Subject: Sidewalk delivery robot for our rental fleet

We rent small delivery vehicles to campuses and food courts. We now need a four-wheeled sidewalk delivery robot that carries meals from a kitchen to a customer. We expect to take 200 a year. Our units are knocked, left in the rain and handled by people who have had no training.

It carries up to 11 kg, usually about 4 kg. The load is a pizza box 310 mm square, or three 16 oz cups with 90 mm rims, or 20 litres of bags. Whatever the food stands in must come out for washing without tools.

To fit our van racks it may be at most 500 mm wide, 650 mm long and 700 mm high. It may weigh no more than 25 kg empty, so that staff can lift it.

Fully laden, it must reach 4 km/h, turn round in a passage 0.9 m wide, stop within 0.5 m on the level, and pass over a 25 mm obstacle between its wheels without touching it. It works a 7-hour shift, half driving and half waiting, on our standard pack: 15.6 V, 450 Wh, 140 x 225 x 46 mm, 2.4 kg. The pack charges in place and must be replaceable from outside.

The lid opens by itself within 6 seconds. Locked, it must withstand 500 N of prising. As it closes, its free edge may press on a hand with no more than 60 N. When the pack is flat, staff must still be able to reach the food and roll the robot away.

It must work in rain from any side and on days of 35 °C. Our driving software needs camera views ahead, to both sides and behind, depth ahead, and a level scan all round. People nearby should be able to see what the robot intends to do.

Please send us your proposal.

---

**What the brief asks of the structure**

1. **Load cases.** The robot weighs 20.5 kg and carries 11 kg, so 31.5 kg or 309 N, about 77 N a wheel. For kerb blows I put the whole 309 N on one wheel, upward or sideways. The lid has its own case, 500 N at the lock.

**Turning in 0.9 m**

2. **Skid steering.** Steered front wheels with 35° of lock on a 354 mm wheelbase need a circle of about 1.7 m, so they lose. Driving the two sides at different speeds turns the robot about its middle. Its farthest corner is then at most √(220² + 256²) = 338 mm out, a circle under 0.68 m. The price is tyre wear and high torque.

3. **Gearing follows the skid.** With a friction of 0.8, turning on the spot takes 0.67 × 0.8 × 77 N × 0.079 m = 3.3 N m a wheel, where 0.67 is half the wheelbase over a wheel's distance from the middle, 177 / 263. A 0.125 N m motor through 32:1 at 90 % gives 3.6 N m, with 5 N m at peak. A 20:1 gearbox would be faster but gives only 2.3 N m. At 4,800 rpm, where the drives hold the motor, the wheel turns at 150 rpm, or 4.5 km/h. A motor that reached this only at the pack's nominal 15.6 V would give 4.5 × 12 / 15.6 = 3.5 km/h on a nearly empty pack, so the winding is made for 4,500 rpm at 12 V, or 4.2 km/h. For the same torque it takes about a fifth more current, 6.3 A, or 8.8 A at peak.

**Keeping four wheels on a bad pavement**

4. **Sprung swing arms.** On a rigid frame one wheel hangs over each dip, just when the skid needs all four. Each wheel therefore has an arm pivoted 120 mm inboard, with 2° of droop and 8° of bump, about 21 mm at the wheel. The arm is a welded S235 channel with 3 mm cheeks and a 2 mm floor that guards the motor. Its coil-over works at 85 mm from the pivot, so 12.6 N/mm becomes 6.3 N/mm at the wheel. Full payload sinks the rear by about 5 mm.

5. **Bearings inside the wheel.** The rim's web lies outboard, so the bearing carrier reaches into the rim. A 6001 and a 6902 sit 18.5 mm apart. A sideways 309 N at the tread loads them with 309 × 79 / 18.5 = 1.3 kN, against a static rating of about 2.2 kN. The gearbox shaft bears only on a short land in the axle, so it carries torque and no wheel load.

6. **Tyres that can't go flat.** Air tyres would puncture in rental use. Polyurethane rubber is cast round a foam insert and an aluminium tube, and two screwed rings clamp its beads.

**A narrow spine under a wide body**

7. **Folded tub.** The chassis is a 2.5 mm 5052 channel, 124 mm wide below its flanges and 480 mm long. A tubular frame would need a separate box for the power and drive boards; the tub is that box. The gearmotors with their brakes end 12 mm from its sides at rest.

8. **Battery under the bin.** The pack slides in from the rear below the cargo floor. This keeps its 2.4 kg low and lets it out without disturbing the food.

9. **Body and bumper.** The body is 4 mm HDPE, which takes knocks. A 20 mm HDPE bumper stands 33 mm ahead of the foremost skin and meets obstacles first.

**A lid that opens itself and must resist prising**

10. **Hinge at the front.** Behind the bin only about 40 mm is left, too little for cranks 37.5 mm long and their actuator. The room behind the leaning face takes them. The actuator's 300 N at a lever of 27.4 mm gives 8.2 N m on the shut lid, which needs about 5 N m for an estimated 2.1 kg. The 48.2 mm stroke at 12 mm/s takes 4 s.

11. **The prising path.** The striker hooks over a 30 x 6 mm aluminium beam between two lid rails. At the beam's screw holes 500 N gives 250 N × 57.5 mm / 156 mm³ = 92 MPa, well under 6061-T6's yield of about 240 MPa. The lock hangs on a 3 mm rear panel.

12. **Hands.** The actuator's clutch slips at 400 N. At the free edge that is 400 × 37.5 / 429 = 35 N, plus about 12 N of lid weight. The lid board is also to watch the actuator's current, and to back the lid off when it rises too early.

**Rain, heat and sight**

13. **Water.** A hollow seal rings all the rim's openings. The body's roof stands 5 mm up inside the rim, and a hood leads what falls through the open slots to floor drains. Motor cables climb to their grommets, so water runs away from the holes.

14. **Heat.** The body is closed, so the computer's 15 W goes through an aluminium block into the tub.

15. **Sensors.** Cameras look ahead, sideways and behind, with a stereo depth unit in front. The scanner sits on top, where nothing hides its view. An LED display shows intentions. With the lid open the scanner tilts, so the robot must stand still.

**Making 200 a year**

- Laser-cut 5052, bent where needed: tub, end walls, deck, battery cage, bulkhead, panels. It needs no moulds, only flat blanks and open bends.
- Rotational moulding in HDPE: body and bin, large hollow shapes with even walls. Their openings are routed.
- Vacuum forming: ASA lid and polycarbonate rim, both shallow and drafted.
- Injection moulding: fascia, camera strip, sensor band and pod in ASA, for posts and recesses that forming can't give; wheel rims in PA6-GF30, 800 a year.
- Nylon powder printing: the two side camera plates.
- Turning: axles, carriers, pins and sleeves. Laser-cut plate: cranks, goose necks and lid rails.
- Bought: gearmotors with brakes, coil-overs, actuator, lock, bearings, computer, cameras, lamps and battery.

**Assembly and service**

- Fit cross members, boards and end walls to the tub, then four bench-built corners, then the wheels.
- Set on the body, with six sleeves that keep the bolts from crushing its plastic, and then the floor deck.
- Fit the battery cage with four of the body's bolts, the face panels, and the lid drive with the other two; then heat block, computer and rear panel.
- Build the rear loom on the bench; each lamp, speaker, switch and the lock unplugs from it.
- Fit rim, bin and lid, then battery and hatch. Raise the lid for the last two keeper screws.
- In service the bin lifts out by two finger pockets, and the end walls come off to reach the motor plugs.

**Check against the brief**

The model doesn't yet have the changes that are named below: the lid's pressure-sensitive strips, a stronger lock with a stop, bush seals and separate signals for left and right.

- Size: met, 439 x 548 x 610 mm of 500 x 650 x 700.
- Mass: met, 20.5 of 25 kg.
- Payload 11 kg: not shown yet. The wheel bearings bear the kerb blow, but arms, pivots and cross members have still to be worked out for it; to be tested over kerbs.
- Cargo: met. The floor is 320 mm square for the 310 mm box, the room over 22 litres for 20, and a lift-out holder takes three cups.
- Washing without tools: met; the bin rests loose in the rim.
- Speed: met on paper at the pack's nominal voltage, 4.5 km/h of 4, but not shown on a nearly empty pack, at 12 V. Squashed tyres and the leads' voltage drop may take at most 4 % of its 4.2 km/h. This has to be worked out and tested; if they take more, the motors need a faster winding. Skid torque leaves no room for a faster gear, so the winding gives the speed. The drives are set to take no more from the pack than 5.2 A a motor, or 7.2 A at peak, so at most 4 × 7.2 = 29 A pass their 30 A fuse; this costs torque only near top speed. At 6.3 A each 0.75 mm² core of the motor leads loses about 1 W a metre, which it can bear. Bridges and motor plugs have still to be checked for 6.3 A, and 8.8 A at peak.
- Turning: the room is met, under 0.68 m. The torque is to be tested on rough, dry paving: the payload sits 38.5 mm behind the middle, so a rear wheel needs about 3.5 of its 3.6 N m. More friction draws on the 5 N m peak; how long the motors bear that has to be worked out.
- Stopping: 3.2 N m of brake a wheel gives up to 5 m/s², or 0.15 m. Even at half of that it takes 0.3 of the allowed 0.5 m. To be tested.
- Obstacle: met. The cross members stand 48 mm up, and 31 mm at full bump, against 25 mm.
- Shift: to be tested. At an estimated 79 W driving and 47 W waiting with everything on, (79 + 47) / 2 W × 7 h = 441 Wh of 450, so only a fresh pack would last, and an aged or cold one would fall short. A pack worn to 80 %, the usual end of its life, holds 360 Wh, so waiting has to shed (441 − 360) / 3.5 = 23 of its 47 W. While the robot waits, its software must therefore put cameras, depth unit, rangefinders and scanner to sleep, which saves 9 W, and dim display and lamps to a quarter, which saves 10.5 of 14 W. The computer idles, and has to save the last 3.5 of its 15 W. Whether that is enough has to be measured on worn and cold packs.
- Pack: met. It charges in place and comes out at the rear, but the hatch has four tamper-resistant screws, so changes are slow.
- Opening time: met, just over 4 of 6 s.
- Prising: not met yet, and to be tested. The beam has margin, but 500 N at the lid's free edge can load the lock with 500 × 429 / 413 = 519 N, over its full rating of 500 N, and friction under two nuts holds it in its upright slots, where it may slip by about 2 mm. It needs a stronger lock, and a stop against slipping.
- Hand: met at the free edge, about 47 N, but missed nearer the hinge. Over the bin's front edge, 74 mm from the hinge, clutch and lid weight can press with (400 × 37.5 + 12 × 429) / 74 = 270 N, and there only current sensing can protect; to be tested. Before release the lid must get thin pressure-sensitive strips wherever it can catch a hand there, also over the bin's front edge, and they must reverse the actuator at a touch. Three things have to be worked out: strips that fit the 3 mm which the shut lid leaves above the bin's flange, their wires over the hinge, since the lid's 14-pole plug is full, and an input on the lid board that also notices a broken wire.
- Flat pack: met. A key draws the bolt, the lid lifts against its clutch, and each brake has a release lever.
- Rain and 35 °C: to be tested. The arms' plastic bushes are unsealed and will wear with grit, so they must get seals before release. How warm the closed body gets inside has still to be worked out.
- Views: met in layout; to be tested with the driving software.
- Signals: met only ahead, by the display. Both tail lamps share one switch and the blue strip has one, so neither can show a turn; left and right need separate switches, and the strip must be split into two halves.

design.py (build123d, millimetres) builds the pieces and their assembly, and ends with product, the parts list, where each made piece names the folder of its shop programs. Part 1 of 4:

FILE: design.py
"""Four-wheeled sidewalk delivery robot: skid steering, sprung swing arms, powered lid. It faces -y."""
import functools
import math

from build123d import *


SIDES = (1, -1)  # left, right

# Body. Rows: height, half width, front, rear, front corner radius, rear corner radius
REAR = 242
BELLY_ROWS = [(172, 164, -205, 205, 96, 78), (179, 183, -223, 225, 106, 88), (188, 192, -242, 237, 116, 94), (198, 195, -259, REAR, 125, 96)]
WALL_ROWS = [BELLY_ROWS[-1], (302, 195, -250, REAR, 121, 95), (406, 195, -230, REAR, 116, 92), (510, 193, -200, REAR, 109, 87)]
BODY_Z, BODY_TOP, BODY_WALL = BELLY_ROWS[0][0], 490, 4
ROOF_Z, ROOF_INSET = BODY_TOP + 5, 5.5  # the roof stands up inside the rim, against rain
CHIN_RISE = 0.55  # the crease of the chin lies higher inside, by this share of the wall
FACE_EDGE = [(-304, 208), (-217, 238, 40), (-152, 506)]  # border of the black face, seen from the side
FACE_WALL, FACE_FILLET, SEAM = 3, 1.5, 1
BAY_OPENING = [(82, -193, 8), (82, -140, 8), (168.5, -140, 14), (168.5, -28, 12), (179, -14, 12), (179, 120, 12), (168.5, 134, 12), (168.5, 207.5, 20), (16, 207.5, 6), (16, 227, 6)]  # left half
REAR_OPENING = [(80, 208, 8), (80, 478, 8)]  # left half
FLOOR_OPENING = [(50, -106, 10), (50, 26, 10)]  # over the plugs and all fuses of the power board, left half
DRAINS = [(side * 120, y) for y in (-160, 186) for side in SIDES]
FRONT_OPENINGS = [  # left halves: sensor band, display with lamps, camera strip
    [(153, 240.5, 11), (153, 266, 8)],
    [(122, 286.5, 6), (163, 300, 12), (163, 342, 12), (122, 342, 6), (122, 404, 6)],
    [(106, 421, 12), (122, 428, 12), (158, 428, 6), (158, 460, 6)]]
BODY_BOLTS = [(side * 95, y) for y in (20, 160, -114) for side in SIDES]

# Face
BAND_TOP = 277
DISPLAY_W, DISPLAY_H, DISPLAY_LEAN = 208, 102, 7
DISPLAY = Plane(Pos(0, -229, 346) * Rot(90 - DISPLAY_LEAN, 0, 0))  # floor of its recess
WINDOW_GAP = 1.2  # the pane lies inside the fillet round that floor
DISPLAY_EARS, DISPLAY_EAR_DEPTH = [(side * 115, v) for side in SIDES for v in (34, -4)], 12
LAMP_X, LAMP_Y, LAMP_Z = 142, -203, 321
SCOOP_FILLET = 0.8  # behind the lamp scoops, clear of the edge of the body's opening
STRIP_W, STRIP_H, STRIP_Z = 324, 60, 444
DEPTH_CAMERA_X, DEPTH_CAMERA_Y, DEPTH_CAMERA = -49, -213.7, (90, 25, 25)
DEPTH_PORT, DEPTH_PORT_Y = (84, 19), -216.5
DEPTH_GASKET_T, DEPTH_SEAT_Y = 1.5, DEPTH_CAMERA_Y - 1  # the camera's front glass squeezes closed-cell foam by a third, all round the port
CAMERA_BAR_SPAN = 104
CENTRE_CAMERA_X, CENTRE_CAMERA_Y, CORNER_CAMERA_X = 25, -215.5, 140
CENTRE_WELL_D, CENTRE_RING_D = 23, 30
CAMERA_FLAT = 7.4  # from the axis
BLANK_X, BLANK_W, BLANK_H, BLANK_DEPTH = 73, 58, 17, 2
PORTS = [(0, -249, 254), *((side * x, y, z) for x, y, z in ((70, -249, 254), (124, -224, 252)) for side in SIDES)]
PORT_W, PORT_H, RANGER_SPAN = 36, 19, 46
FASCIA_SCREWS = [(side * 80, z) for side in SIDES for z in (282, 408.5)]
STRIP_SCREWS = [(side * x, z) for side in SIDES for x, z in ((57, 467), (144, 466), (144, 422))]
BAND_SCREWS = [(side * x, z) for side in SIDES for x, z in ((32, 271), (98, 233), (143, 271))]
SIDE_PLATE = [(-139, 412, 7), (-79, 412, 7), (-62, 470, 7), (-122, 470, 7)]
SIDE_PLATE_X, SIDE_CAMERA = 199, (-99, 443)
SIDE_CAMERA_X, SIDE_NUT_X = SIDE_PLATE_X + 2, 194  # the nut's seat stands proud of the plate's back, for a spanner
SIDE_SCREWS = [(-105, 421), (-94, 463)]

# Rim, lid and pod
RIM_TOP, RIM_WALL = 503, 2.5
RIM_ROW = (BODY_TOP + 1.5, 193, -206, REAR, 110, 88)  # trimmed clear of the body
RIM_SCREWS = [(side * x, y) for x, y in ((94, -158), (88, 222)) for side in SIDES]
RIM_RESTS = [(side * 174.5, y) for y in (-42, 146) for side in SIDES]  # spacers carry the rim's sides under bin and seal
LID_ROW, LID_TOP, LID_WALL = (RIM_TOP + 3.9, 188, -200, 237, 108, 83), 533, 3  # trimmed just clear of the bin's flange
LID_SKIRT, LID_SHOULDER, LID_RELIEF_Y = 4, 52, -130
LID_PLATE_Z, LID_PLATE_T = 509, 1
SEAL_W, SEAL_T, SEAL_WALL, SEAL_INSET = 6, 8, 0.7, 6.5  # its middle lies so far inside the lid's edge
LID_BUFFERS = [(side * 63, 219) for side in SIDES]
GASKET_T, GASKET_GAP = 3, 2  # closed-cell foam under pod, hatch and floor deck, squeezed by a third
POD, POD_WALL, POD_FILLET = Pos(0, 98, LID_TOP), 2.5, 1
POD_SCREWS = [(side * x, y) for side in SIDES for x, y in ((35, -14), (31, 66))]
SCANNER_Y, SCANNER_Z, BUTTON_AT = 52, 40, (-6, 16)
SCANNER_HOLE = 20  # for its plug
LID_HOLE = [(27, 40, 8), (27, 170, 8)]  # under the pod, left half

# Bin: height, half width, front, rear, front and rear corner radius at its mouth, outside
BIN_ROW, BIN_Z, BIN_WALL, BIN_DRAFT = (RIM_TOP, 164.5, -126, 203, 9, 16), 282, 3, 1.5
BIN_PLAY = 2.5  # in the rim, at each side: it takes 1.5 % of scatter in the shrinkage
BIN_Y, FLANGE_HALF, FLANGE_ENDS, FLANGE_INSET = sum(BIN_ROW[2:4]) / 2, 174, (-132, 210), 12.2
GRIP, GRIP_X, GRIP_Z = (90, 38), 175, 471  # a finger pocket in each side wall
BIN_RIB, BIN_RIB_Y = (6, 10), 39  # two ribs across the floor keep the cup holder at either end
HOLDER, HOLDER_T, HOLDER_Y, CUP_D, CUP_PITCH = (310, 104, 80), 3, 139.5, 76, 100  # for 16 oz cups with 90 mm rims

# Lid drive and lock
HINGE_Y, HINGE_Z, LID_OPEN = -192, 468, 80  # close behind the face, so that the lid's front edge swings a finger's width clear of it
NECK_X, NECK_T, NECK_RADII, NECK_SCREW_Y = 63, 10, (47, 56), -146
KEEPER_SCREWS = [(-144, 488), (-137, 519.5), (-126, 519.5)]  # one in the goose neck, two in the lid rail
BLOCK_X, BLOCK_HALF, PLATE_T, SHAFT_HEX, SHAFT_JOURNAL = RIM_SCREWS[0][0], 18, 8, 10, 8.004  # 8 k5
HEX_PLAY = 0.15  # across the flats of the drawn bar; the levers' set screws take it up
LID_BEARING_D, LID_BEARING_W, BLOCK_NOSE_R = 16, 5, 10.5  # a 688 bearing
SHAFT_BUSH_D, CRANK_GAP = 16, 16.4
CRANK, CRANK_DROP, CRANK_HALF = 37.5, 43, 8
ACTUATOR_SHORTEST, OVERTRAVEL = 155, 1.8  # stroke to spare when the actuator has drawn the lid onto its buffers
ACTUATOR_EYES = ACTUATOR_SHORTEST + OVERTRAVEL
CRANK_EYE = Vector(CRANK, 0).rotate(Axis.Z, -CRANK_DROP)
CRANK_Y, CRANK_Z = HINGE_Y + CRANK_EYE.X, HINGE_Z + CRANK_EYE.Y
ACTUATOR_Z = CRANK_Z - ACTUATOR_EYES
ACTUATOR_STROKE = (CRANK_EYE.rotate(Axis.Z, LID_OPEN) - CRANK_EYE + Vector(0, ACTUATOR_EYES)).length - ACTUATOR_EYES
STOP_R, STOP_PIN, LID_STOP = 21, (6, 32), LID_OPEN + 2  # the upper edge of each crank meets a pin over the shaft
STOP_AT = Vector(STOP_R, 0).rotate(Axis.Z, LID_STOP - CRANK_DROP + math.degrees(math.asin((CRANK_HALF + STOP_PIN[0] / 2) / STOP_R)))
BULKHEAD_Y, BULKHEAD_HALF, BULKHEAD_TOP, BULKHEAD_FLANGE, ARCH_TOP = -132, 114, 484, 18, 256
BULKHEAD_SCREWS = [(x, z + d) for x, z in ((BLOCK_X, HINGE_Z), (-BLOCK_X, HINGE_Z), (0, ACTUATOR_Z)) for d in (9, -9)]
RAIL_W, RAIL_H, RAIL_FROM, RAIL_TO = NECK_T, 20, -157, 203
RAIL_SCREWS = (-100, 20, 138)
LOCK_Y, LOCK_Z, LOCK_STROKE, LOCK_SETTING = 221, 462, 10, 2
LOCK_KEY_X, LOCK_KEY_D = -36, 12  # without power a key draws the bolt, and the lid lifts against the actuator's clutch with 35 N
BEAM_Y, BEAM_W, BEAM_T, STRIKER_T = 201.5, 30, 6, 3
BEAM_SCREWS, STRIKER_SCREWS = ([(side * x, 197) for side in SIDES] for x in (NECK_X, 5.5))
CARGO_CAMERA_Y = 20

# Running gear
TRACK, WHEELBASE, TYRE_R, TYRE_W, TREAD_BLOCKS = 388, 354, 79, 50, 24
TYRE_FLANK_R, TYRE_WALLS, TREAD_DEPTH = 62, (4.5, 7.5), 3.5
TREAD_GROOVE = [(75, -9, 4), (73.5, 0.5, 15), (64.5, 10, 26)]  # along its floor: from the axis, round the tyre, from the middle
BEAD_R, RIM_HALF, BEAD_RING, BEAD_SCREW_R, BEAD_SCREWS = 45, 20, (36, 50), 41, 4
RIM_R, BEAD_HALF = BEAD_R - 0.4, RIM_HALF + 0.7  # the rings squeeze each bead by a sixth
BEAD_TUBE_D, BEAD_TUBE_WALL, BEAD_TUBE_HALF = 95, 2.5, BEAD_HALF - TYRE_WALLS[0]
PIVOT_X, PIVOT_Z, PIVOT_D = 74, 59, 8
BUSH_BORE, BUSH_SEAT, BUSH_FLANGE = 8.15, 12.09, 1.2  # the bore closes to 8.05 when it is pressed in
ARM_HALF, ARM_T, ARM_END, ARM_SWING = 28, 3, 168, (-2, 8)  # droop and bump from the unladen pose
DAMPER_FOOT, DAMPER_LEAN, DAMPER_EYES = (146, 112), 36, 74
DAMPER_HEAD = (DAMPER_FOOT[0] - DAMPER_EYES * math.cos(math.radians(DAMPER_LEAN)), DAMPER_FOOT[1] + DAMPER_EYES * math.sin(math.radians(DAMPER_LEAN)))
SWUNG_FEET = [Vector(DAMPER_FOOT[0] - PIVOT_X, DAMPER_FOOT[1] - PIVOT_Z).rotate(Axis.Z, swing) + Vector(PIVOT_X, PIVOT_Z) for swing in ARM_SWING]
DAMPER_STROKE = [DAMPER_EYES - (foot - Vector(DAMPER_HEAD)).length for foot in SWUNG_FEET]
DAMPER_EYE, BUMP_RUBBER = (9, 13, 11.8), 7.5  # bore, outside and width; length
SPRING_D, SPRING_WIRE, SPRING_FITTED, SPRING_FREE, SPRING_TOP = 22, 2.8, 50, 55, 12
# Along the axle, outward from the tyre's middle
MOTOR_D, GEARBOX_D, GEAR_RATIO, GEARBOX_PCD, GEARBOX_PILOT = 48, 42, 32, 35, 25
CARRIER_FROM, CARRIER_TO = ARM_END - TRACK / 2, 6
INBOARD_BEARING, WHEEL_BEARING = (-24.5, -17.5), (-6.5, 1.5)  # faces of a 6902 and a 6001, at the two ends of the carrier
GEARBOX_FACE = CARRIER_FROM - ARM_T
MOTOR_FACE, MOTOR_END, CAP_END, BRAKE_END, BRAKE_LEVER = -69, -100, -106, -120, 36
CABLE_EXIT = (MOTOR_D / 2 + 3, MOTOR_END - 5)  # from the axis, and along it
HUB_HEX, HUB_FROM, HUB_FACE, HUB_END = 22, 7, 17, 19.5

# Chassis
TUB_HALF, TUB_END, TUB_Z, TUB_FLANGE, TUB_T, BEND_R = 62, 240, 60, 110, 2.5, 3
TUB_EDGE_BREAK = 0.3  # on its outer cut edges, which are drawn square
CROSS_OFFSET, CROSS_Z, CROSS_SCREW_X = 33.5, 48, 36
CROSS_DOWEL, CROSS_DOWEL_X = (3, 8), 26
DOWEL_HOLE, DOWEL_SLOT = 3.1, 4  # in the tub: a hole places each cross member, a slot squares it
WEEP_HOLES = [(0, y) for y in (-107, 90)]
CROSS_YS = [end * WHEELBASE / 2 + d for end in (-1, 1) for d in (-CROSS_OFFSET, CROSS_OFFSET)]
GROMMET_Y, GROMMET_Z, GROMMET_D, MOTOR_CABLE_D = 107, 138, 28, 7.4  # the hole passes the motor's plug; the cable climbs to it, so that water runs off
BRACKET_SCREW_Y, BRACKET_BEND_R = 11, 4
END_SCREW_Y, END_SCREW_ZS = 223, (88, 138)
BUMPER_W, BUMPER_H, BUMPER_Z, BUMPER_Y, BUMPER_T = 296, 72, 142, -272, 20
BUMPER_SLOT, BUMPER_SLOT_Z = (246, 27), 146
BUMPER_SCREWS = [(side * 32, 116) for side in SIDES]
SKID_HALF, SKID_SCREWS = 50, [(side * 24, -226) for side in SIDES]
NOSE_Z, NOSE_SCREW_X = 140, 22

# Electronics bay and rear panel
SHEET_T, STANDOFF = 2, 10
DECK_Z = BODY_Z + BODY_WALL + GASKET_GAP
DRIVE_BOARD, DRIVE_HOLES = (106, 110), (96, 100)
POWER_BOARD, POWER_HOLES = (106, 160), (96, 130)
CONTROL_BOARD, CONTROL_HOLES = (156, 50), (120, 40)
LID_BOARD, LID_HOLES = (66, 90), (56, 80)
DRIVE_PLACES = [Rot(0, 0, turn) * Pos(0, -165, TUB_Z + STANDOFF) for turn in (0, 180)]
POWER_PLACE = Pos(0, -22, TUB_Z + STANDOFF)
CONTROL_PLACE, LID_BOARD_PLACE = Pos(0, -162, DECK_Z + STANDOFF), Pos(-115, 90, DECK_Z + STANDOFF)
COMPUTER_PLACE, MODEM_PLACE, UNIT_HOLES = Pos(99, -52, DECK_Z + STANDOFF), Pos(-99, -52, DECK_Z + STANDOFF), (86, 58)
HEAT_BLOCK, HEAT_AT, GAP_PAD_T = (40, 60, 15), (88, -52), 1  # leads the computer's heat through the floor into the tub's flange
HEAT_SCREWS = [(HEAT_AT[0], HEAT_AT[1] + side * 18) for side in SIDES]
HOOD_HALF, HOOD_FRONT, HOOD_Z, HOOD_T = 98, -190, 234, 1
HOOD_SCREWS = [(side * 91, HOOD_Z + 16) for side in SIDES]
LAMP_CLIP_Z = 202  # under the hood: each head lamp's lead dips to its clip, drips there, and rises wide of the hood's end
BATTERY, BATTERY_Z, BATTERY_FRONT = (140, 225, 46), 228, 16
CAGE_HALF, CAGE_TOP, CAGE_END, CAGE_MOUTH = 72.5, 277, 180, 236
PANEL_HALF, PANEL_FROM, PANEL_TO = 97, 204, 484
PANEL_T = 3  # it carries the lid's lock
PANEL_ROWS = (216, 302, 388, 474)
PANEL_SCREWS = [(side * 89, z) for side in SIDES for z in PANEL_ROWS]
BATTERY_MIDDLE, BATTERY_PORT = BATTERY_Z + BATTERY[2] / 2, (BATTERY[0] + 3, BATTERY[2] + 2)
HATCH_HOLES = (96, 73)
HATCH_SCREWS = [(a * HATCH_HOLES[0] / 2, BATTERY_MIDDLE + b * HATCH_HOLES[1] / 2) for a in SIDES for b in SIDES]
REAR_CAMERA, REAR_RANGER, MAIN_SWITCH, STOP_BUTTON, CHARGE_SOCKET = (0, 420), (0, 380), (56, 350), (56, 392), (-56, 392)
TAIL_LAMPS = [(side * 62, 440) for side in SIDES]
SPEAKERS, SPEAKER_SPAN = [(side * 36, 310) for side in SIDES], 48
LOCK_STUDS = [(x, LOCK_Z) for x in (32, -58)]

# Sleeves: bore, outside, length, chamfer
BUMPER_POST = (5.5, 16, -BUMPER_Y - TUB_END - TUB_T, 0.5)
DAMPER_SPACER, SPACER_SPIGOT = (6.2, 12, ARM_HALF - ARM_T - DAMPER_EYE[2] / 2 - 0.2, 0.5), (DAMPER_EYE[0] + 0.08, 5.5)
RIM_SPACER, RIM_POST = (4.3, 10, RIM_TOP - RIM_WALL - ROOF_Z, 0.3), (4.3, 10, RIM_TOP - RIM_WALL - HINGE_Z - BLOCK_HALF, 0.5)
NECK_SPACER, END_SPACER = (11.7, 15, NECK_X - (NECK_T + CRANK_GAP) / 2 - PLATE_T, 0.3), (11.7, 15, BLOCK_X - NECK_X - (PLATE_T + NECK_T) / 2 - 0.3, 1.2)
BODY_SLEEVE, HINGE_SLEEVE, HATCH_STOP = (6.6, 13, DECK_Z - BODY_Z, 0.3), (5.3, 8, LID_WALL, 0.2), (4.3, 8, GASKET_GAP, 0.2)


# ---------------------------------------------------------------- sketches and places that many pieces share

def outline(points, plane=Plane.XY):
    """A polygon; a third number rounds that corner."""
    with BuildSketch(plane) as sketch:
        turn = sum(a[0] * b[1] - a[1] * b[0] for a, b in zip(points, [*points[1:], points[0]]))
        Polygon(*[p[:2] for p in (points if turn > 0 else points[::-1])], align=None)
        for x, y, radius in (p for p in points if len(p) == 3):
            fillet(sketch.vertices().sort_by_distance((x, y, 0))[0], radius)
    return sketch.sketch


def both_halves(half):
    return [*half, *((-p[0], *p[1:]) for p in reversed(half))]


def folded(points, thickness, plane, radius=BEND_R):
    """Section of a bent sheet: the metal lies to the left of the points."""
    points = [Vector(p) for p in points]
    ways = [(b - a).normalized() for a, b in zip(points, points[1:])]
    near, far = [], []
    for point, before, after in zip(points, [ways[0], *ways], [*ways, ways[-1]]):
        across = point + (before + after).rotate(Axis.Z, 90) * (thickness / (1 + before.dot(after)))
        turn = before.cross(after).Z
        near.append((point.X, point.Y, radius + thickness * (turn > 0))[:3 if abs(turn) > 1e-6 else 2])
        far.append((across.X, across.Y, radius + thickness * (turn < 0))[:3 if abs(turn) > 1e-6 else 2])
    return outline(near + far[::-1], plane)


def discs(spots, diameter, plane=Plane.XY):
    with BuildSketch(plane) as sketch:
        with Locations(*spots):
            Circle(diameter / 2)
    return sketch.sketch


def pads(spots, width, height, radius, plane=Plane.XY):
    with BuildSketch(plane) as sketch:
        with Locations(*spots):
            if radius == 0:
                Rectangle(width, height)
            elif 2 * radius >= height:
                SlotOverall(width, height)
            else:
                RectangleRounded(width, height, radius)
    return sketch.sketch


def hexagon(across_flats, plane=Plane.XY):
    with BuildSketch(plane) as sketch:
        RegularPolygon(across_flats / 2, 6, major_radius=False)
    return sketch.sketch


def camera_hole(spot, plane=Plane.XY):
    """For an M16 barrel with one flat."""
    with BuildSketch(plane) as sketch:
        add(discs([spot], 16.5))
        with Locations((spot[0], spot[1] + CAMERA_FLAT + 0.15)):
            Rectangle(16, 2, align=(Align.CENTER, Align.MIN), mode=Mode.SUBTRACT)
    return sketch.sketch


def turned(points):
    """A solid of revolution about z from (radius, z) points."""
    with BuildPart() as part:
        revolve(outline(points, Plane.XZ), Axis.Z)
    return part.part


def ring(bore, outside, start, end):
    return turned([(bore / 2, start), (outside / 2, start), (outside / 2, end), (bore / 2, end)])


def level(z):
    return Plane.XY.offset(z)


def front(y):
    """Sketch plane (x, z) at y, looking forward."""
    return Plane.XZ.offset(-y)


def flank(x):
    """Sketch plane (y, z) at x, looking left."""
    return Plane.YZ.offset(x)


def corners(width, height):
    return [(a * width / 2, b * height / 2) for a in SIDES for b in SIDES]


def round_pattern(radius, count, start=0):
    return [(radius * math.cos(a), radius * math.sin(a)) for a in (math.radians(start + 360 * k / count) for k in range(count))]


def under(place, holes):
    """Where the four holes of a board or unit lie in plan."""
    return [tuple((place * Pos(x, y)).position)[:2] for x, y in corners(*holes)]


MIDDLE = [(0, 0)]
TUB_STANDOFFS = [spot for place in DRIVE_PLACES for spot in under(place, DRIVE_HOLES)] + under(POWER_PLACE, POWER_HOLES)
DECK_STANDOFFS = under(CONTROL_PLACE, CONTROL_HOLES) + under(LID_BOARD_PLACE, LID_HOLES) + under(COMPUTER_PLACE, UNIT_HOLES) + under(MODEM_PLACE, UNIT_HOLES)


# ---------------------------------------------------------------- the skin

def plan(row, inset=0, rise=0):
    """The outline of a row, set in all round."""
    z, half, nose, tail, nose_r, tail_r = row
    return outline(both_halves([(half - inset, nose + inset, nose_r - inset), (half - inset, tail - inset, tail_r - inset)]), level(z + rise))


@functools.cache
def walls(inset):
    """The body above its chin, so far under the skin."""
    with BuildPart() as part:
        loft([plan(row, inset, CHIN_RISE * inset * (row is WALL_ROWS[0])) for row in WALL_ROWS])
    return part.part


def belly(wall):
    """The body below its chin, or the room inside a wall."""
    rows = []
    for k, row in enumerate(BELLY_ROWS):
        below, above = BELLY_ROWS[max(k - 1, 0)], BELLY_ROWS[min(k + 1, len(BELLY_ROWS) - 1)]
        slopes = [math.atan2(above[0] - below[0], abs(above[i] - below[i])) for i in (1, 2, 3)]
        rise = wall * (1, 0.8, 0.6, CHIN_RISE)[k]
        side, nose, tail = [wall if row is BELLY_ROWS[-1] else (wall - rise * math.cos(s)) / math.sin(s) for s in slopes]
        rows.append((row[0] + rise, row[1] - side, row[2] + nose, row[3] - tail, row[4] - (side + nose) / 2, row[5] - (side + tail) / 2))
    with BuildPart() as part:
        loft([plan(row) for row in rows])
    return part.part


@functools.cache
def on_face(x, z):
    """The place on the front skin at x, z, with its z axis pointing out."""
    point, normal = min((hit for face in walls(0).faces() for hit in face.find_intersection_points(Axis((x, 0, z), (0, 1, 0)))), key=lambda hit: hit[0].Y)
    return Plane(point, x_dir=Vector(0, 0, 1).cross(normal), z_dir=normal)


def face_zone(grow):
    """All that lies ahead of the border of the black face."""
    with BuildPart() as part:
        with BuildSketch(Plane.YZ):
            add(outline([*FACE_EDGE, (FACE_EDGE[0][0], FACE_EDGE[-1][1])]))
            if grow:
                offset(amount=grow, kind=Kind.INTERSECTION)
        extrude(amount=TRACK / 2 + 20, both=True)
    return part.part


@functools.cache
def body_form(wall):
    """The body as it leaves the mould, or the room inside it."""
    with BuildPart() as part:
        add(walls(wall))
        with BuildPart(mode=Mode.SUBTRACT):  # the recess of the face
            add(face_zone(wall))
            add(walls(FACE_WALL + wall), mode=Mode.SUBTRACT)
        split(bisect_by=level(BODY_TOP - wall), keep=Keep.BOTTOM)
        loft([plan(RIM_ROW, ROOF_INSET + z - BODY_TOP + 0.4 * wall, z - wall - RIM_ROW[0]) for z in (BODY_TOP, ROOF_Z)], ruled=True)
        add(belly(wall))
    return part.part


def heat_window():
    return pads([HEAT_AT], HEAT_BLOCK[0] + 6, HEAT_BLOCK[1] + 6, 6)


def make_body():
    with BuildPart() as part:
        add(body_form(0))
        add(body_form(BODY_WALL), mode=Mode.SUBTRACT)
        extrude(outline(both_halves(BAY_OPENING), level(ROOF_Z + 1)), amount=-BODY_WALL - 2, mode=Mode.SUBTRACT)
        for spots, diameter in ((RIM_SCREWS[:2], RIM_POST[1] + 0.5), (RIM_SCREWS[2:], 5)):
            extrude(discs(spots, diameter, level(ROOF_Z + 1)), amount=-BODY_WALL - 2, mode=Mode.SUBTRACT)
        with BuildSketch(level(BODY_Z - 1)):
            add([outline(both_halves(FLOOR_OPENING)), heat_window()])
            add(discs(BODY_BOLTS, BODY_SLEEVE[1] + 1.5))
            add(discs(DRAINS, 5))
        extrude(amount=BODY_WALL + 2, mode=Mode.SUBTRACT)
        extrude(outline(both_halves(REAR_OPENING), front(REAR + 1)), amount=BODY_WALL + 2, mode=Mode.SUBTRACT)
        extrude(discs(PANEL_SCREWS, 5, front(REAR + 1)), amount=BODY_WALL + 2, mode=Mode.SUBTRACT)
        for half in FRONT_OPENINGS:
            extrude(outline(both_halves(half), front(-150)), amount=120, mode=Mode.SUBTRACT)
        with Locations(*[on_face(*spot) for spot in FASCIA_SCREWS + STRIP_SCREWS + BAND_SCREWS]):
            Cylinder(2, 20, mode=Mode.SUBTRACT)
        extrude(discs([SIDE_CAMERA], 24, Plane.YZ), amount=SIDE_PLATE_X, both=True, mode=Mode.SUBTRACT)
        extrude(discs(SIDE_SCREWS, 4, Plane.YZ), amount=SIDE_PLATE_X, both=True, mode=Mode.SUBTRACT)
    return part.part


@functools.cache
def fascia_form(inset):
    """The fascia's face with its display recess and lamp scoops, so far under the skin."""
    with BuildPart() as hollows:
        loft([pads(MIDDLE, DISPLAY_W + 2 * grow, DISPLAY_H + 2 * grow, 5 + grow, DISPLAY.offset(depth))
              for depth, grow in ((-inset, 0.7 * inset), (24, 7 + inset))])
        for side in SIDES:
            loft([discs([(side * LAMP_X, LAMP_Z)], 27 + 1.6 * inset, front(LAMP_Y + inset)),
                  discs([(side * (LAMP_X - 2), LAMP_Z - 9)], 54 + 2 * inset, front(LAMP_Y - 50))])
        if not inset:
            fillet([edge for hollow in hollows.solids() for edge in max(hollow.faces(), key=lambda face: face.normal_at().Y).edges()], FACE_FILLET)
    with BuildPart() as part:
        add(walls(inset))
        add(hollows.part, mode=Mode.SUBTRACT)
        if inset == FACE_WALL:  # where the hollows meet the back of the wall
            corners = part.edges(Select.NEW)
            fillet([edge for edge in corners if not edge.is_closed], FACE_FILLET)
            fillet([edge for edge in corners if edge.is_closed], SCOOP_FILLET)
    return part.part


def strip_zone(grow):
    with BuildPart() as part:
        loft([outline(both_halves([(STRIP_W / 2 + grow + flare, STRIP_Z - STRIP_H / 2 - grow, 8), (STRIP_W / 2 + grow + flare - 3, STRIP_Z + STRIP_H / 2 + grow, 8)]), front(y))
              for y, flare in ((-150, -6), (-260, 16))])
    return part.part


def boss(x, z, end):
    """A post from the back of a face panel to y = end."""
    with BuildPart() as part:
        extrude(discs([(x, z)], 6, front(end)), amount=45, taper=-1)
        add(walls(FACE_WALL * 0.7), mode=Mode.INTERSECT)
    return part.part


def fascia_moulding():
    seats = [DISPLAY.offset(-DISPLAY_EAR_DEPTH).location * Pos(spot) for spot in DISPLAY_EARS]
    with BuildPart() as part:
        add(fascia_form(0))
        add(face_zone(-SEAM), mode=Mode.INTERSECT)
        add(fascia_form(FACE_WALL), mode=Mode.SUBTRACT)
        split(bisect_by=level(BAND_TOP + SEAM / 2), keep=Keep.TOP)
        split(bisect_by=level(BODY_TOP - SEAM / 2), keep=Keep.BOTTOM)
        add(strip_zone(SEAM), mode=Mode.SUBTRACT)
        extrude(pads(MIDDLE, DISPLAY_W - 14, DISPLAY_H - 8, 3, DISPLAY.offset(1)), amount=FACE_WALL + 2, dir=(0, 1, 0), mode=Mode.SUBTRACT)
        extrude(discs([(side * LAMP_X, LAMP_Z) for side in SIDES], 10.5, front(LAMP_Y)), amount=-FACE_WALL, mode=Mode.SUBTRACT)
        for seat in seats:  # display posts
            add(boss(seat.position.X, seat.position.Z + 0.5, seat.position.Y + 1))
        with Locations(*seats):
            Cylinder(5, 3, align=(Align.CENTER, Align.CENTER, Align.MAX), mode=Mode.SUBTRACT)
    return part.part


def make_fascia():
    with BuildPart() as part:
        add(fascia_moulding())
        extrude(discs(DISPLAY_EARS, 2.2, DISPLAY.offset(-DISPLAY_EAR_DEPTH - 1)), amount=9, mode=Mode.SUBTRACT)
        with Locations(*[on_face(*spot) for spot in FASCIA_SCREWS]):
            Cylinder(1.7, 8, mode=Mode.SUBTRACT)
    return part.part


@functools.cache
def strip_form(inset):
    """The camera strip's face with the depth camera's bevelled surround, the ringed well of the centre camera and the blank field, so far under the skin."""
    (width, height), ledge = (size + 2 + 2 * inset for size in DEPTH_PORT), DEPTH_PORT_Y + (DEPTH_SEAT_Y - DEPTH_PORT_Y) * inset / FACE_WALL
    with BuildPart() as field:
        extrude(pads([(BLANK_X, STRIP_Z)], BLANK_W - 4 + 1.4 * inset, BLANK_H - 4 + 1.4 * inset, BLANK_H, front(-207)), amount=25, taper=-10)
        add(walls(BLANK_DEPTH + inset), mode=Mode.SUBTRACT)
    with BuildPart() as part:
        add(walls(inset))
        if not inset:
            extrude(discs(MIDDLE, CENTRE_RING_D, on_face(CENTRE_CAMERA_X, STRIP_Z).offset(1)), amount=-2, taper=-35)
        extrude(discs([(CENTRE_CAMERA_X, STRIP_Z)], CENTRE_WELL_D + 1.4 * inset, front(CENTRE_CAMERA_Y + inset)), amount=20, taper=-8, mode=Mode.SUBTRACT)
        extrude(pads([(DEPTH_CAMERA_X, STRIP_Z)], width, height, height / 2, front(ledge)), amount=14, taper=-40, mode=Mode.SUBTRACT)
        add(field.part, mode=Mode.SUBTRACT)
    return part.part


def strip_moulding():
    posts = [(DEPTH_CAMERA_X + side * CAMERA_BAR_SPAN / 2, STRIP_Z) for side in SIDES]
    back = DEPTH_CAMERA_Y + DEPTH_CAMERA[2]
    with BuildPart() as part:
        add(strip_form(0))
        add(strip_zone(0), mode=Mode.INTERSECT)
        add(strip_form(FACE_WALL), mode=Mode.SUBTRACT)
        for x, z in posts:
            add(boss(x, z, back))
        extrude(discs(posts, 2.2, front(back)), amount=9, mode=Mode.SUBTRACT)
        extrude(pads([(DEPTH_CAMERA_X, STRIP_Z)], *DEPTH_PORT, DEPTH_PORT[1] / 2, front(-200)), amount=40, mode=Mode.SUBTRACT)
        extrude(pads([(DEPTH_CAMERA_X, STRIP_Z)], DEPTH_CAMERA[0] + 0.6, DEPTH_CAMERA[1] + 0.6, 13, front(DEPTH_SEAT_Y)), amount=-4, taper=-3, mode=Mode.SUBTRACT)  # seat of the gasket
        extrude(camera_hole((CENTRE_CAMERA_X, STRIP_Z), front(-200)), amount=40, mode=Mode.SUBTRACT)
        with Locations(*[on_face(side * CORNER_CAMERA_X, STRIP_Z) for side in SIDES]):
            add(turned([(0, 0.8), (12, 0.8), (15.5, -1.9), (12, -3.9), (0, -3.9)]))
            with PolarLocations(12, 4):  # four lobes round each corner camera
                add(turned([(0, 0.8), (3.5, 0.8), (7, -1.9), (0, -1.9)]))
    return part.part


def make_camera_strip():
    with BuildPart() as part:
        add(strip_moulding())
        with Locations(*[on_face(side * CORNER_CAMERA_X, STRIP_Z) for side in SIDES]):
            Cylinder(8.25, 12, mode=Mode.SUBTRACT)
        with Locations(*[on_face(*spot) for spot in STRIP_SCREWS]):
            Cylinder(1.7, 8, mode=Mode.SUBTRACT)
    return part.part


def band_ports():
    with BuildPart() as part:
        for x, y, z in PORTS:
            extrude(pads([(x, z)], PORT_W, PORT_H, 5, front(y)), amount=40, taper=-1)
    return part.part


def band_moulding():
    with BuildPart() as tunnels:
        for x, y, z in PORTS:
            extrude(pads([(x, z)], PORT_W + 3, PORT_H + 3, 6.5, front(y)), amount=35, taper=-1)
            extrude(pads([(x, z)], RANGER_SPAN + 5, 5, 2.5, front(y)), amount=35, taper=-1)
        add(walls(FACE_WALL * 0.7), mode=Mode.INTERSECT)
    with BuildPart() as part:
        add(walls(0))
        add(face_zone(-SEAM), mode=Mode.INTERSECT)
        split(bisect_by=level(BAND_TOP - SEAM / 2), keep=Keep.BOTTOM)
        add(walls(FACE_WALL), mode=Mode.SUBTRACT)
        add(tunnels.part)
        add(band_ports(), mode=Mode.SUBTRACT)
        for x, y, z in PORTS:
            extrude(discs([(x + side * RANGER_SPAN / 2, z) for side in SIDES], 1.7, front(y)), amount=5, mode=Mode.SUBTRACT)
    return part.part


def make_sensor_band():
    with BuildPart() as part:
        add(band_moulding())
        with Locations(*[on_face(*spot) for spot in BAND_SCREWS]):
            Cylinder(1.7, 8, mode=Mode.SUBTRACT)
    return part.part


@functools.cache
def make_left_camera_plate():
    with BuildPart() as part:
        extrude(outline(SIDE_PLATE, flank(SIDE_PLATE_X)), amount=-15)
        fillet(part.edges().group_by(Axis.X)[-1], 2)
        add(walls(0), mode=Mode.SUBTRACT)
        extrude(discs([SIDE_CAMERA], 28, flank(SIDE_PLATE_X)), amount=SIDE_CAMERA_X - SIDE_PLATE_X, taper=40)
        extrude(discs([SIDE_CAMERA], 22, flank(SIDE_PLATE_X)), amount=SIDE_NUT_X - SIDE_PLATE_X)  # seat of the nut
        extrude(camera_hole(SIDE_CAMERA, flank(SIDE_CAMERA_X)), amount=-12, mode=Mode.SUBTRACT)
        extrude(discs(SIDE_SCREWS, 3.4, flank(SIDE_PLATE_X)), amount=-12, mode=Mode.SUBTRACT)
    return part.part


def make_right_camera_plate():
    with BuildPart() as part:
        mirror(make_left_camera_plate(), Plane.YZ)
    return part.part


def rim_form(wall, skirt=0):
    """The blue rim's outside, or the tool inside it, run on below the trim line by skirt."""
    high = RIM_TOP - RIM_ROW[0] - wall
    with BuildPart() as part:
        loft([plan(RIM_ROW, wall - skirt / 6, -skirt), plan(RIM_ROW, wall + high / 6, high)], ruled=True)
        fillet(part.edges().group_by(Axis.Z)[-1], 6 - wall)
    return part.part


def make_blue_rim():
    with BuildPart() as part:
        add(rim_form(0))
        add(rim_form(RIM_WALL, 1), mode=Mode.SUBTRACT)
        with BuildSketch(level(RIM_TOP)):
            add(plan(BIN_ROW, -BIN_PLAY, -RIM_TOP))
            add(pads([(0, BIN_Y)], 2 * (GRIP_X + BIN_PLAY), GRIP[0] + 4 * BIN_PLAY, 7))
            add(pads([(side * (NECK_X - 5), -158.5) for side in SIDES], NECK_T + 18, 47, 3.5))  # for the goose necks
            add(pads([(0, LOCK_Y - 2.5)], 31, 10, 3))  # for the striker
            add(discs(RIM_SCREWS, 4.5))
        extrude(amount=-RIM_WALL, mode=Mode.SUBTRACT)
    return part.part


def lid_form(wall, skirt=0):
    """The lid's outside, or the tool inside it: a short skirt, an elliptic shoulder and a flat crown."""
    high = LID_TOP - LID_ROW[0] - LID_SKIRT
    sections = []
    for degrees in (0, 24, 43, 60, 75, 90):
        a = math.radians(degrees)
        lean = math.atan2(LID_SHOULDER * math.sin(a), high * math.cos(a))
        row = (LID_ROW[0] + LID_SKIRT + high * math.sin(a), *(v + way * LID_SHOULDER * (1 - math.cos(a)) for v, way in zip(LID_ROW[1:], (-1, 1, -1, -0.8, -0.25))))
        sections.append(plan(row, wall * math.cos(lean), -wall * math.sin(lean)))
    with BuildPart() as part:
        loft(sections)
        loft([plan(LID_ROW, wall - (LID_SKIRT + skirt) / 15, -skirt), sections[0]], ruled=True)
    return part.part


HINGE_SCREWS = [(side * NECK_X, NECK_SCREW_Y) for side in SIDES]
POD_HOLES = [(x, y + POD.position.Y) for x, y in POD_SCREWS]


def make_lid():
    with BuildPart() as part:
        add(lid_form(0))
        add(lid_form(LID_WALL, 1), mode=Mode.SUBTRACT)
        extrude(outline(both_halves([(LID_ROW[1], LID_ROW[2] - 1), (LID_ROW[1], LID_RELIEF_Y)]), level(LID_PLATE_Z + LID_PLATE_T)), amount=-LID_SKIRT, mode=Mode.SUBTRACT)  # the front edge is cut back
        with BuildSketch(level(LID_TOP + 1)):
            add(outline(both_halves(LID_HOLE)))
            add(discs(HINGE_SCREWS, HINGE_SLEEVE[1] + 0.2))
            add(discs(POD_HOLES, 3.4))
        extrude(amount=-LID_WALL - 2, mode=Mode.SUBTRACT)
    return part.part


def pod_cheek(inner, outer, profile, wall):
    """An upright slab of the pod between two x, with a side profile and drafted flanks."""
    with BuildPart() as part:
        with BuildSketch(Plane.YZ):
            add(outline([(profile[0][0], -10), *profile[1:-1], (profile[-1][0], -10)]))
            if wall:
                offset(amount=-wall)
        extrude(amount=outer + 5)
        extrude(outline([(inner + wall, -2), (outer - wall, -2), (outer - wall - 3, 55), (inner + wall + 2, 55)], Plane.XZ), amount=100, both=True, mode=Mode.INTERSECT)
        if wall:  # the corners inside it
            flanks = part.faces().sort_by(Axis.X)
            fillet([edge for face in (flanks[0], flanks[-1]) for edge in face.edges().sort_by(Axis.Z)[1:]], POD_FILLET)
    return part.part


@functools.cache
def pod_form(wall):
    """The pod's outside, or the room inside a wall: plinth, receiver box, scanner tower and two cheeks with arched lobes."""
    with BuildPart() as part:
        add(pod_cheek(46, 64, [(-80, 0), (-62, 48, 14), (44, 46, 14), (56, 0)], wall))
        for lobe in ((52, 71, [(-72, 0), (-34, 27, 45), (24, 27, 45), (62, 0)]),
                     (58, 79, [(-64, 0), (-28, 20, 40), (20, 20, 40), (56, 0)]),
                     (41, 56, [(-58, 0), (-34, 39, 22), (4, 39, 22), (28, 0)])):
            add(pod_cheek(*lobe, wall))
            if not wall:
                fillet([edge for edge in part.edges(Select.NEW) if edge.center().Z > 0], POD_FILLET)
        mirror(about=Plane.YZ)
        for y, width, length, height, radius, slope in ((-12, 152, 140, 9, 16, 20), (-33, 90, 88, 21, 8, 4), (39, 90, 80, SCANNER_Z, 12, 4)):
            with BuildPart() as block:
                extrude(pads([(0, y)], width - 2 * wall, length - 2 * wall, radius - wall, level(-2)), amount=height + 2 - wall, taper=slope)
                fillet(block.edges().group_by(Axis.Z)[-1], POD_FILLET + POD_WALL - wall)
    return part.part


def make_pod():
    with BuildPart() as part:
        add(pod_form(0))
        split(bisect_by=level(GASKET_GAP), keep=Keep.TOP)
        add(pod_form(POD_WALL), mode=Mode.SUBTRACT)
        for x, y in POD_SCREWS:  # the posts stand on the lid and set the gasket's squeeze
            extrude(discs([(x, y)], 6), amount=SCANNER_Z - 2 if y > 0 else 19, taper=-0.5)
        extrude(discs(POD_SCREWS, 2.2), amount=8, mode=Mode.SUBTRACT)
        with BuildSketch(level(SCANNER_Z)):
            add(discs([(0, SCANNER_Y)], SCANNER_HOLE))
            add(discs([(side * 15, SCANNER_Y) for side in SIDES], 3.4))
            add(discs([BUTTON_AT], 16.5))
        extrude(amount=-POD_WALL, mode=Mode.SUBTRACT)
    return part.part


def make_pod_gasket():
    with BuildPart() as part:
        with BuildSketch():
            add(outline(both_halves([(74.5, -80.5, 14), (74.5, -50), (79, -50), (79, 42), (74.5, 42), (74.5, 56.5, 13), (45, 56.5), (45, 79, 12)])))
            add(pads([(0, 7)], 44, 126, 8), mode=Mode.SUBTRACT)
            add(discs(POD_SCREWS, 7), mode=Mode.SUBTRACT)
        extrude(amount=GASKET_T)
    return part.part


def bumper_outline():
    with BuildSketch() as sketch:
        SlotOverall(BUMPER_W, BUMPER_H)
        add(outline(both_halves([(80, -BUMPER_H / 2 - 8, 20), (105, -BUMPER_H / 2 + 4)])))
        fillet([v for v in sketch.vertices() if abs(v.Y + BUMPER_H / 2) < 0.01 and abs(v.X) < 105], 20)
        add(pads([(0, BUMPER_SLOT_Z - BUMPER_Z)], *BUMPER_SLOT, BUMPER_SLOT[1] / 2), mode=Mode.SUBTRACT)
    return sketch.sketch


def make_bumper():
    with BuildPart() as part:
        extrude(bumper_outline(), amount=BUMPER_T)
        fillet(part.edges().group_by(Axis.Z)[-1], 6)
        extrude(discs([(x, z - BUMPER_Z) for x, z in BUMPER_SCREWS], 3.6), amount=16, mode=Mode.SUBTRACT)
    return part.part


def tyre_section(side_wall, crown):
    """The tyre's section, so far under its flanks and its tread."""
    bead, flank_z = BEAD_HALF - side_wall, TYRE_W / 2 - side_wall
    heel, widest = (BEAD_RING[1] + 1 + side_wall / 2, bead), (TYRE_FLANK_R + side_wall - crown, flank_z)
    with BuildSketch(Plane.XZ) as sketch:
        with BuildLine():
            Polyline((BEAD_R - bool(side_wall), 0), (BEAD_R - bool(side_wall), bead), heel)
            TangentArc(widest, heel, tangent=(-1, 0))
            shoulder = JernArc(widest, (1, 0), 15 - side_wall, -68)
            TangentArc((TYRE_R - crown, 0), shoulder @ 1, tangent=(0, 1))
            mirror(about=Plane.XZ)
        make_face()
    return sketch.sketch


@functools.cache
def tyre_skin():
    with BuildPart() as groove:
        loft([outline([(x, y - 0.8), (x + 8, y - 4.6), (x + 8, y + 4.6), (x, y + 0.8)], level(z)) for x, y, z in TREAD_GROOVE], ruled=True)
        mirror(about=Plane.XY)
    with BuildPart() as part:
        revolve(tyre_section(0, 0), Axis.Z)
        add(ring(2 * (TYRE_R - TREAD_DEPTH), 2 * TYRE_R + 2, -1.2, 1.2), mode=Mode.SUBTRACT)
        for side in SIDES:  # a rib guards each bead ring
            add(ring(2 * BEAD_RING[1] + 1, 2 * BEAD_RING[1] + 4, side * (RIM_HALF - 1), side * (RIM_HALF + 2.5)))
        with PolarLocations(0, TREAD_BLOCKS, start_angle=180 / TREAD_BLOCKS):
            add(groove.part, mode=Mode.SUBTRACT)
    return part.part


def make_tyre():
    with BuildPart() as part:
        add(tyre_skin())
        revolve(tyre_section(*TYRE_WALLS), Axis.Z, mode=Mode.SUBTRACT)
    return part.part


# ---------------------------------------------------------------- chassis

CLINCH_M4, CLINCH_M6, STANDOFF_HOLE = 5.4, 8.7, 4.2  # holes for self-clinching nuts and standoffs
AXLE_YS = (-WHEELBASE / 2, WHEELBASE / 2)
CROSS_SCREWS, CROSS_DOWELS = ([(side * x, y) for y in CROSS_YS for side in SIDES] for x in (CROSS_SCREW_X, CROSS_DOWEL_X))
DOWEL_Z = TUB_Z + TUB_T - CROSS_DOWEL[1]


def make_chassis_tub():
    flange = BODY_Z - TUB_T
    with BuildPart() as part:
        extrude(folded([(-TUB_FLANGE, flange), (-TUB_HALF, flange), (-TUB_HALF, TUB_Z), (TUB_HALF, TUB_Z), (TUB_HALF, flange), (TUB_FLANGE, flange)], TUB_T, front(TUB_END)), amount=2 * TUB_END)
        with BuildSketch():
            add(discs(BODY_BOLTS, CLINCH_M6))
            add(discs(CROSS_SCREWS + HEAT_SCREWS, 4.5))
            add(discs(CROSS_DOWELS[::2] + WEEP_HOLES, DOWEL_HOLE))
            add(pads(CROSS_DOWELS[1::2], DOWEL_SLOT, DOWEL_HOLE, DOWEL_HOLE / 2))
            add(discs(SKID_SCREWS, CLINCH_M4))
            add(discs(TUB_STANDOFFS, STANDOFF_HOLE))
        extrude(amount=BODY_Z, mode=Mode.SUBTRACT)
        with BuildSketch(flank(-TUB_HALF)):
            add(discs([(end * GROMMET_Y, GROMMET_Z) for end in SIDES], GROMMET_D))
            add(discs([(y + side * BRACKET_SCREW_Y, DAMPER_HEAD[1]) for y in AXLE_YS for side in SIDES], CLINCH_M4))
            add(discs([(side * END_SCREW_Y, z) for side in SIDES for z in END_SCREW_ZS], 4.5))
        extrude(amount=2 * TUB_HALF, mode=Mode.SUBTRACT)
    return part.part


def make_rear_wall():
    """Fills the tub's section to its corners, and reaches under the belly. It comes off from outside for the motor plugs."""
    half, seam = TUB_HALF - TUB_T, 0.2
    flat, tabs = half - TUB_T - BEND_R, (TUB_Z + 10, BODY_Z - 14)
    with BuildPart() as part:
        extrude(folded([(48, BODY_Z), (0, BODY_Z), (0, TUB_Z + TUB_T + seam)], TUB_T, flank(seam - half)), amount=2 * (half - seam))
        fillet(part.edges().filter_by(Axis.Y).group_by(Axis.Z)[0], BEND_R)
        extrude(pads([(side * half, sum(tabs) / 2) for side in SIDES], 2 * (half - flat), tabs[1] - tabs[0] + 2, 0, front(TUB_T)), amount=TUB_T, mode=Mode.SUBTRACT)
        extrude(folded([(-half, 26), (-half, 0), (half, 0), (half, 26)], TUB_T, level(tabs[0])), amount=tabs[1] - tabs[0])
        extrude(discs([(TUB_END - END_SCREW_Y, z) for z in END_SCREW_ZS], CLINCH_M4, flank(-half)), amount=2 * half, mode=Mode.SUBTRACT)
    return part.part


NOSE_SCREWS = [(side * NOSE_SCREW_X, NOSE_Z) for side in SIDES]


def make_front_wall():
    with BuildPart() as part:
        add(make_rear_wall())
        extrude(discs(BUMPER_SCREWS + NOSE_SCREWS, CLINCH_M4, front(TUB_T)), amount=TUB_T, mode=Mode.SUBTRACT)
    return part.part


def make_nose_plate():
    with BuildPart() as part:
        with BuildSketch():
            add(outline(both_halves([(40, -13, 2), (52, 4, 3), (45, 13, 2), (22, 13, 2), (19, 17, 2)])))
            add(pads([(0, -5)], 22, 28, 2), mode=Mode.SUBTRACT)
            add(discs([(x, 0) for x, _ in NOSE_SCREWS], 4.5), mode=Mode.SUBTRACT)
        extrude(amount=TUB_T)
    return part.part


def make_skid_plate():
    knee, heel = Vector(0, BUMPER_Y, 92), Vector(0, -TUB_END - 3, TUB_Z - TUB_T)
    slope = Plane((knee + heel) / 2, x_dir=(1, 0, 0), z_dir=Vector(1, 0, 0).cross(knee - heel))
    with BuildPart() as part:
        extrude(folded([(knee.Y, 128), (knee.Y, knee.Z), (heel.Y, heel.Z), (-217, heel.Z)], TUB_T, flank(-SKID_HALF)), amount=2 * SKID_HALF)
        extrude(pads([(x, 0) for x in (-28, 0, 28)], 14, 18, 5, slope), amount=-TUB_T, mode=Mode.SUBTRACT)
        for flange, v in ((slope, (knee - heel).length / 2 - 1.5), (front(knee.Y), knee.Z + 1.5)):  # two slots along the knee, half in each flange
            extrude(pads([(side * 12, v) for side in SIDES], 19, 3, 0, flange), amount=-2 * TUB_T, mode=Mode.SUBTRACT)
        extrude(discs(BUMPER_SCREWS, 5.5, front(BUMPER_Y)), amount=-TUB_T, mode=Mode.SUBTRACT)
        extrude(discs(SKID_SCREWS, 4.5, level(TUB_Z)), amount=-TUB_T, mode=Mode.SUBTRACT)
    return part.part

def sleeve(bore, outside, length, edge):
    """A plain sleeve with its outer edges broken."""
    r = outside / 2
    return turned([(bore / 2, 0), (r - edge, 0), (r, edge), (r, length - edge), (r - edge, length), (bore / 2, length)])


def make_bumper_post():
    return sleeve(*BUMPER_POST)


CROSS_SEAT, CROSS_LOW = TUB_Z - PIVOT_Z, CROSS_Z - PIVOT_Z


def cross_member_blank():
    with BuildPart() as part:
        with BuildSketch():
            add(outline(both_halves([(PIVOT_X + 11, CROSS_LOW, 10), (PIVOT_X + 11, 11, 10), (TUB_HALF + 1, 11, 4), (TUB_HALF + 1, CROSS_SEAT, 4)])))
            add(discs([(side * PIVOT_X, 0) for side in SIDES], PIVOT_D), mode=Mode.SUBTRACT)
        extrude(amount=PLATE_T)
    return part.part


def make_cross_member():
    """Two dowels set its pivot holes in line with the next one's."""
    with BuildPart() as part:
        add(cross_member_blank())
        chamfer([edge for edge in part.edges().filter_by(GeomType.CIRCLE) if edge.is_closed], 0.5)
        for x, diameter in ((CROSS_SCREW_X, 4), (CROSS_DOWEL_X, CROSS_DOWEL[0] - 0.02)):
            extrude(discs([(side * x, PLATE_T / 2) for side in SIDES], diameter, front(CROSS_SEAT)), amount=CROSS_SEAT - CROSS_LOW, mode=Mode.SUBTRACT)
    return part.part


# ---------------------------------------------------------------- one corner: arm, damper, axle and wheel

GEARBOX_SCREWS = round_pattern(GEARBOX_PCD / 2, 4, 45)  # face of a 42 mm planetary gearbox: pilot 25, four M4 on 35
PIVOT_HALF = CROSS_OFFSET + PLATE_T / 2
ARM_LOW, ARM_HIGH, ARM_TAB = -10, TYRE_R - PIVOT_Z + 26, 24  # from the pivot; each cheek's tab is welded into the motor plate
FLOOR_TAB_X = 70


def make_arm_cheek():
    end, axle = ARM_END - ARM_T - PIVOT_X, TYRE_R - PIVOT_Z
    eye_x, eye_z = DAMPER_FOOT[0] - PIVOT_X, DAMPER_FOOT[1] - PIVOT_Z
    with BuildPart() as part:
        with BuildSketch():
            add(outline([(-10, ARM_LOW, 9), (end, ARM_LOW), (end, ARM_HIGH), (eye_x + 9, ARM_HIGH, 3), (eye_x + 9, eye_z + 9, 8), (eye_x - 9, eye_z + 9, 8),
                         (eye_x - 16, 6, 12), (24, 4, 20), (10, 10, 10), (-10, 10, 9)]))
            add(pads([(end, axle)], 2 * ARM_T, ARM_TAB, 0))
            add(pads([(FLOOR_TAB_X, ARM_LOW)], ARM_TAB + 0.3, 2 * SHEET_T, 0), mode=Mode.SUBTRACT)
            add(discs(MIDDLE, 12), mode=Mode.SUBTRACT)
            add(discs([(eye_x, eye_z)], 6.1), mode=Mode.SUBTRACT)
        extrude(amount=ARM_T)
    return part.part


def make_motor_plate():
    with BuildPart() as part:
        with BuildSketch():
            add(outline(both_halves([(ARM_HALF, z + PIVOT_Z - TYRE_R) for z in (ARM_LOW, ARM_HIGH)])))
            add(pads([(side * ARM_HALF, 0) for side in SIDES], 2 * ARM_T, ARM_TAB + 0.3, 0), mode=Mode.SUBTRACT)
            add(discs(MIDDLE, GEARBOX_PILOT + 0.3), mode=Mode.SUBTRACT)
            add(discs(GEARBOX_SCREWS, 4.5), mode=Mode.SUBTRACT)
        extrude(amount=ARM_T)
    return part.part


def make_arm_floor():  # closes the arm to a channel against kerb blows, and guards the motor
    half, end = ARM_HALF - ARM_T, ARM_END - ARM_T - PIVOT_X
    with BuildPart() as part:
        with BuildSketch():
            add(outline([(9, -half), (end, -half), (end, half), (9, half)]))
            add(pads([(FLOOR_TAB_X, 0)], ARM_TAB, 2 * ARM_HALF, 0))
            add(discs([(x, 0) for x in (32, FLOOR_TAB_X)], 18), mode=Mode.SUBTRACT)
        extrude(amount=SHEET_T)
    return part.part


def make_damper_bracket():
    wall = TUB_HALF - DAMPER_HEAD[0]
    with BuildPart() as part:
        extrude(folded([(12, ARM_HALF), (wall, ARM_HALF), (wall, -ARM_HALF), (12, -ARM_HALF)], ARM_T, level(-10), BRACKET_BEND_R), amount=20)
        with BuildSketch(front(ARM_HALF)):
            add(outline([(wall - 1, -10), (10, -10, 9), (10, 10, 9), (wall - 1, 10)]))
            add(discs(MIDDLE, 6.1), mode=Mode.SUBTRACT)
        extrude(amount=2 * ARM_HALF, mode=Mode.INTERSECT)
        extrude(discs([(side * BRACKET_SCREW_Y, 0) for side in SIDES], 4.5, flank(wall)), amount=ARM_T, mode=Mode.SUBTRACT)
    return part.part


def make_pivot_pin():
    r, end = (PIVOT_D - 0.04) / 2, PIVOT_HALF
    half = [(r, end - 0.5), (r - 0.5, end), (2.3, end), (2.3, end + 1.5), (3, end + 1.5), (3, end + 7.7), (2.2, end + 8.5), (0, end + 8.5)]
    return turned([*half, *((x, -z) for x, z in reversed(half))])


def make_pivot_bush():
    bore, seat = BUSH_BORE / 2, BUSH_SEAT / 2
    return turned([(bore, BUSH_FLANGE), (8, BUSH_FLANGE), (8, 0), (seat, 0), (seat, -5.5), (seat - 0.5, -6), (bore, -6)])


PIN_D, PIN_END = 5.96, 2.5
DAMPER_GRIP, ACTUATOR_GRIP, CRANK_GRIP = 2 * ARM_HALF + 0.6, 16.3, CRANK_GAP + 2 * PLATE_T + 0.6


def clevis_pin(grip):
    """A 6 mm pin with a groove for a DIN 6799 clip at each end."""
    r, z = PIN_D / 2, grip / 2
    half = [(r, z), (2.5, z), (2.5, z + 0.75), (r, z + 0.75), (r, z + PIN_END - 0.5), (r - 0.5, z + PIN_END), (0, z + PIN_END)]
    return turned([*half, *((x, -z) for x, z in reversed(half))])


def make_damper_pin():
    return clevis_pin(DAMPER_GRIP)


def make_damper_spacer():  # its spigot is pressed into the damper's eye, and is its bush
    (bore, _, _, edge), (seat, depth) = DAMPER_SPACER, SPACER_SPIGOT
    with BuildPart() as part:
        add(sleeve(*DAMPER_SPACER))
        add(turned([(bore / 2, 0), (seat / 2, 0), (seat / 2, edge - depth), (seat / 2 - edge, -depth), (bore / 2, -depth)]))
    return part.part


def damper_eye(z):
    with BuildPart() as part:
        with Locations(Pos(0, 0, z) * Rot(0, 90, 0)):
            add(ring(*DAMPER_EYE[:2], -DAMPER_EYE[2] / 2, DAMPER_EYE[2] / 2))
    return part.part


def make_damper():
    with BuildPart() as part:
        add(turned([(0, 4.8), (4, 4.8), (4, 7), (12, 9), (12, SPRING_TOP), (7.5, SPRING_TOP), (7.5, 46), (2.04, 46), (2.04, 44), (5.54, 44), (5.54, 14), (0, 14)]))
        add(damper_eye(0))
    return part.part


def make_damper_rod():
    piston, seat = 44 + DAMPER_STROKE[0], SPRING_TOP + SPRING_FITTED
    with BuildPart() as part:
        add(turned([(0, piston - 10), (5.5, piston - 10), (5.5, piston), (2, piston), (2, seat), (12, seat), (12, seat + 2), (4, seat + 5), (4, DAMPER_EYES - 4.8), (0, DAMPER_EYES - 4.8)]))
        add(damper_eye(DAMPER_EYES))
    return part.part


def make_bump_rubber():
    return turned([(2, 0), (7, 0), (5, -BUMP_RUBBER), (2, -BUMP_RUBBER)])


def make_damper_spring():
    return ring(SPRING_D - 2 * SPRING_WIRE, SPRING_D, 0, SPRING_FITTED)


BEARING_SEAT = 27.99  # 28 M7


def make_bearing_carrier():  # seats for a 6001 and a 6902 bearing and a 17 x 25 x 4 seal
    shoulder, r = WHEEL_BEARING[1], BEARING_SEAT / 2
    with BuildPart() as part:
        add(turned([(14.3, CARRIER_FROM), (21.5, CARRIER_FROM), (22, CARRIER_FROM + 0.5), (22, CARRIER_TO - 0.5), (21.5, CARRIER_TO), (13, CARRIER_TO),
                    (12.5, CARRIER_TO - 0.5), (12.5, shoulder), (r, shoulder), (r, CARRIER_FROM + 0.3)]))
        extrude(discs(GEARBOX_SCREWS, 4.3, level(CARRIER_FROM)), amount=CARRIER_TO - CARRIER_FROM, mode=Mode.SUBTRACT)
    return part.part


PILOT_FROM, PILOT_TO = CARRIER_FROM - 0.9, INBOARD_BEARING[0] - 0.1  # the bearings keep a tenth of end float


def make_pilot_sleeve():  # backs the inboard bearing and centres the carrier in the arm
    r = 13.97
    return turned([(11, PILOT_FROM), (GEARBOX_PILOT / 2, PILOT_FROM), (GEARBOX_PILOT / 2, CARRIER_FROM), (r, CARRIER_FROM),
                   (r, PILOT_TO - 0.2), (r - 0.2, PILOT_TO), (11, PILOT_TO)])


AXLE_FROM, AXLE_TO, AXLE_BORE_TO, DRIVE_KEY_Z = INBOARD_BEARING[0] - 0.5, HUB_END - 1, -8.5, -15
AXLE_JOURNALS, COLLAR_R = (15, 12), 8.5
# The gearbox's shaft bears only on a short land between the bearings: it may tilt 0.5 degrees there, and takes torque but no moment
AXLE_BORE, AXLE_RELIEF, AXLE_LAND_FROM = 8.03, 8.4, -15
KEY, KEY_LENGTH, KEY_Z, KEY_FLOOR = 3, 10, 12, 4.2  # DIN 6885 A, a size under the usual to leave wall over the end thread
DRIVE_KEYWAY, RUN_OUT_Z, RUN_OUT = (KEY + 0.06, 5.4), -12.5, 6  # width and reach from the axis
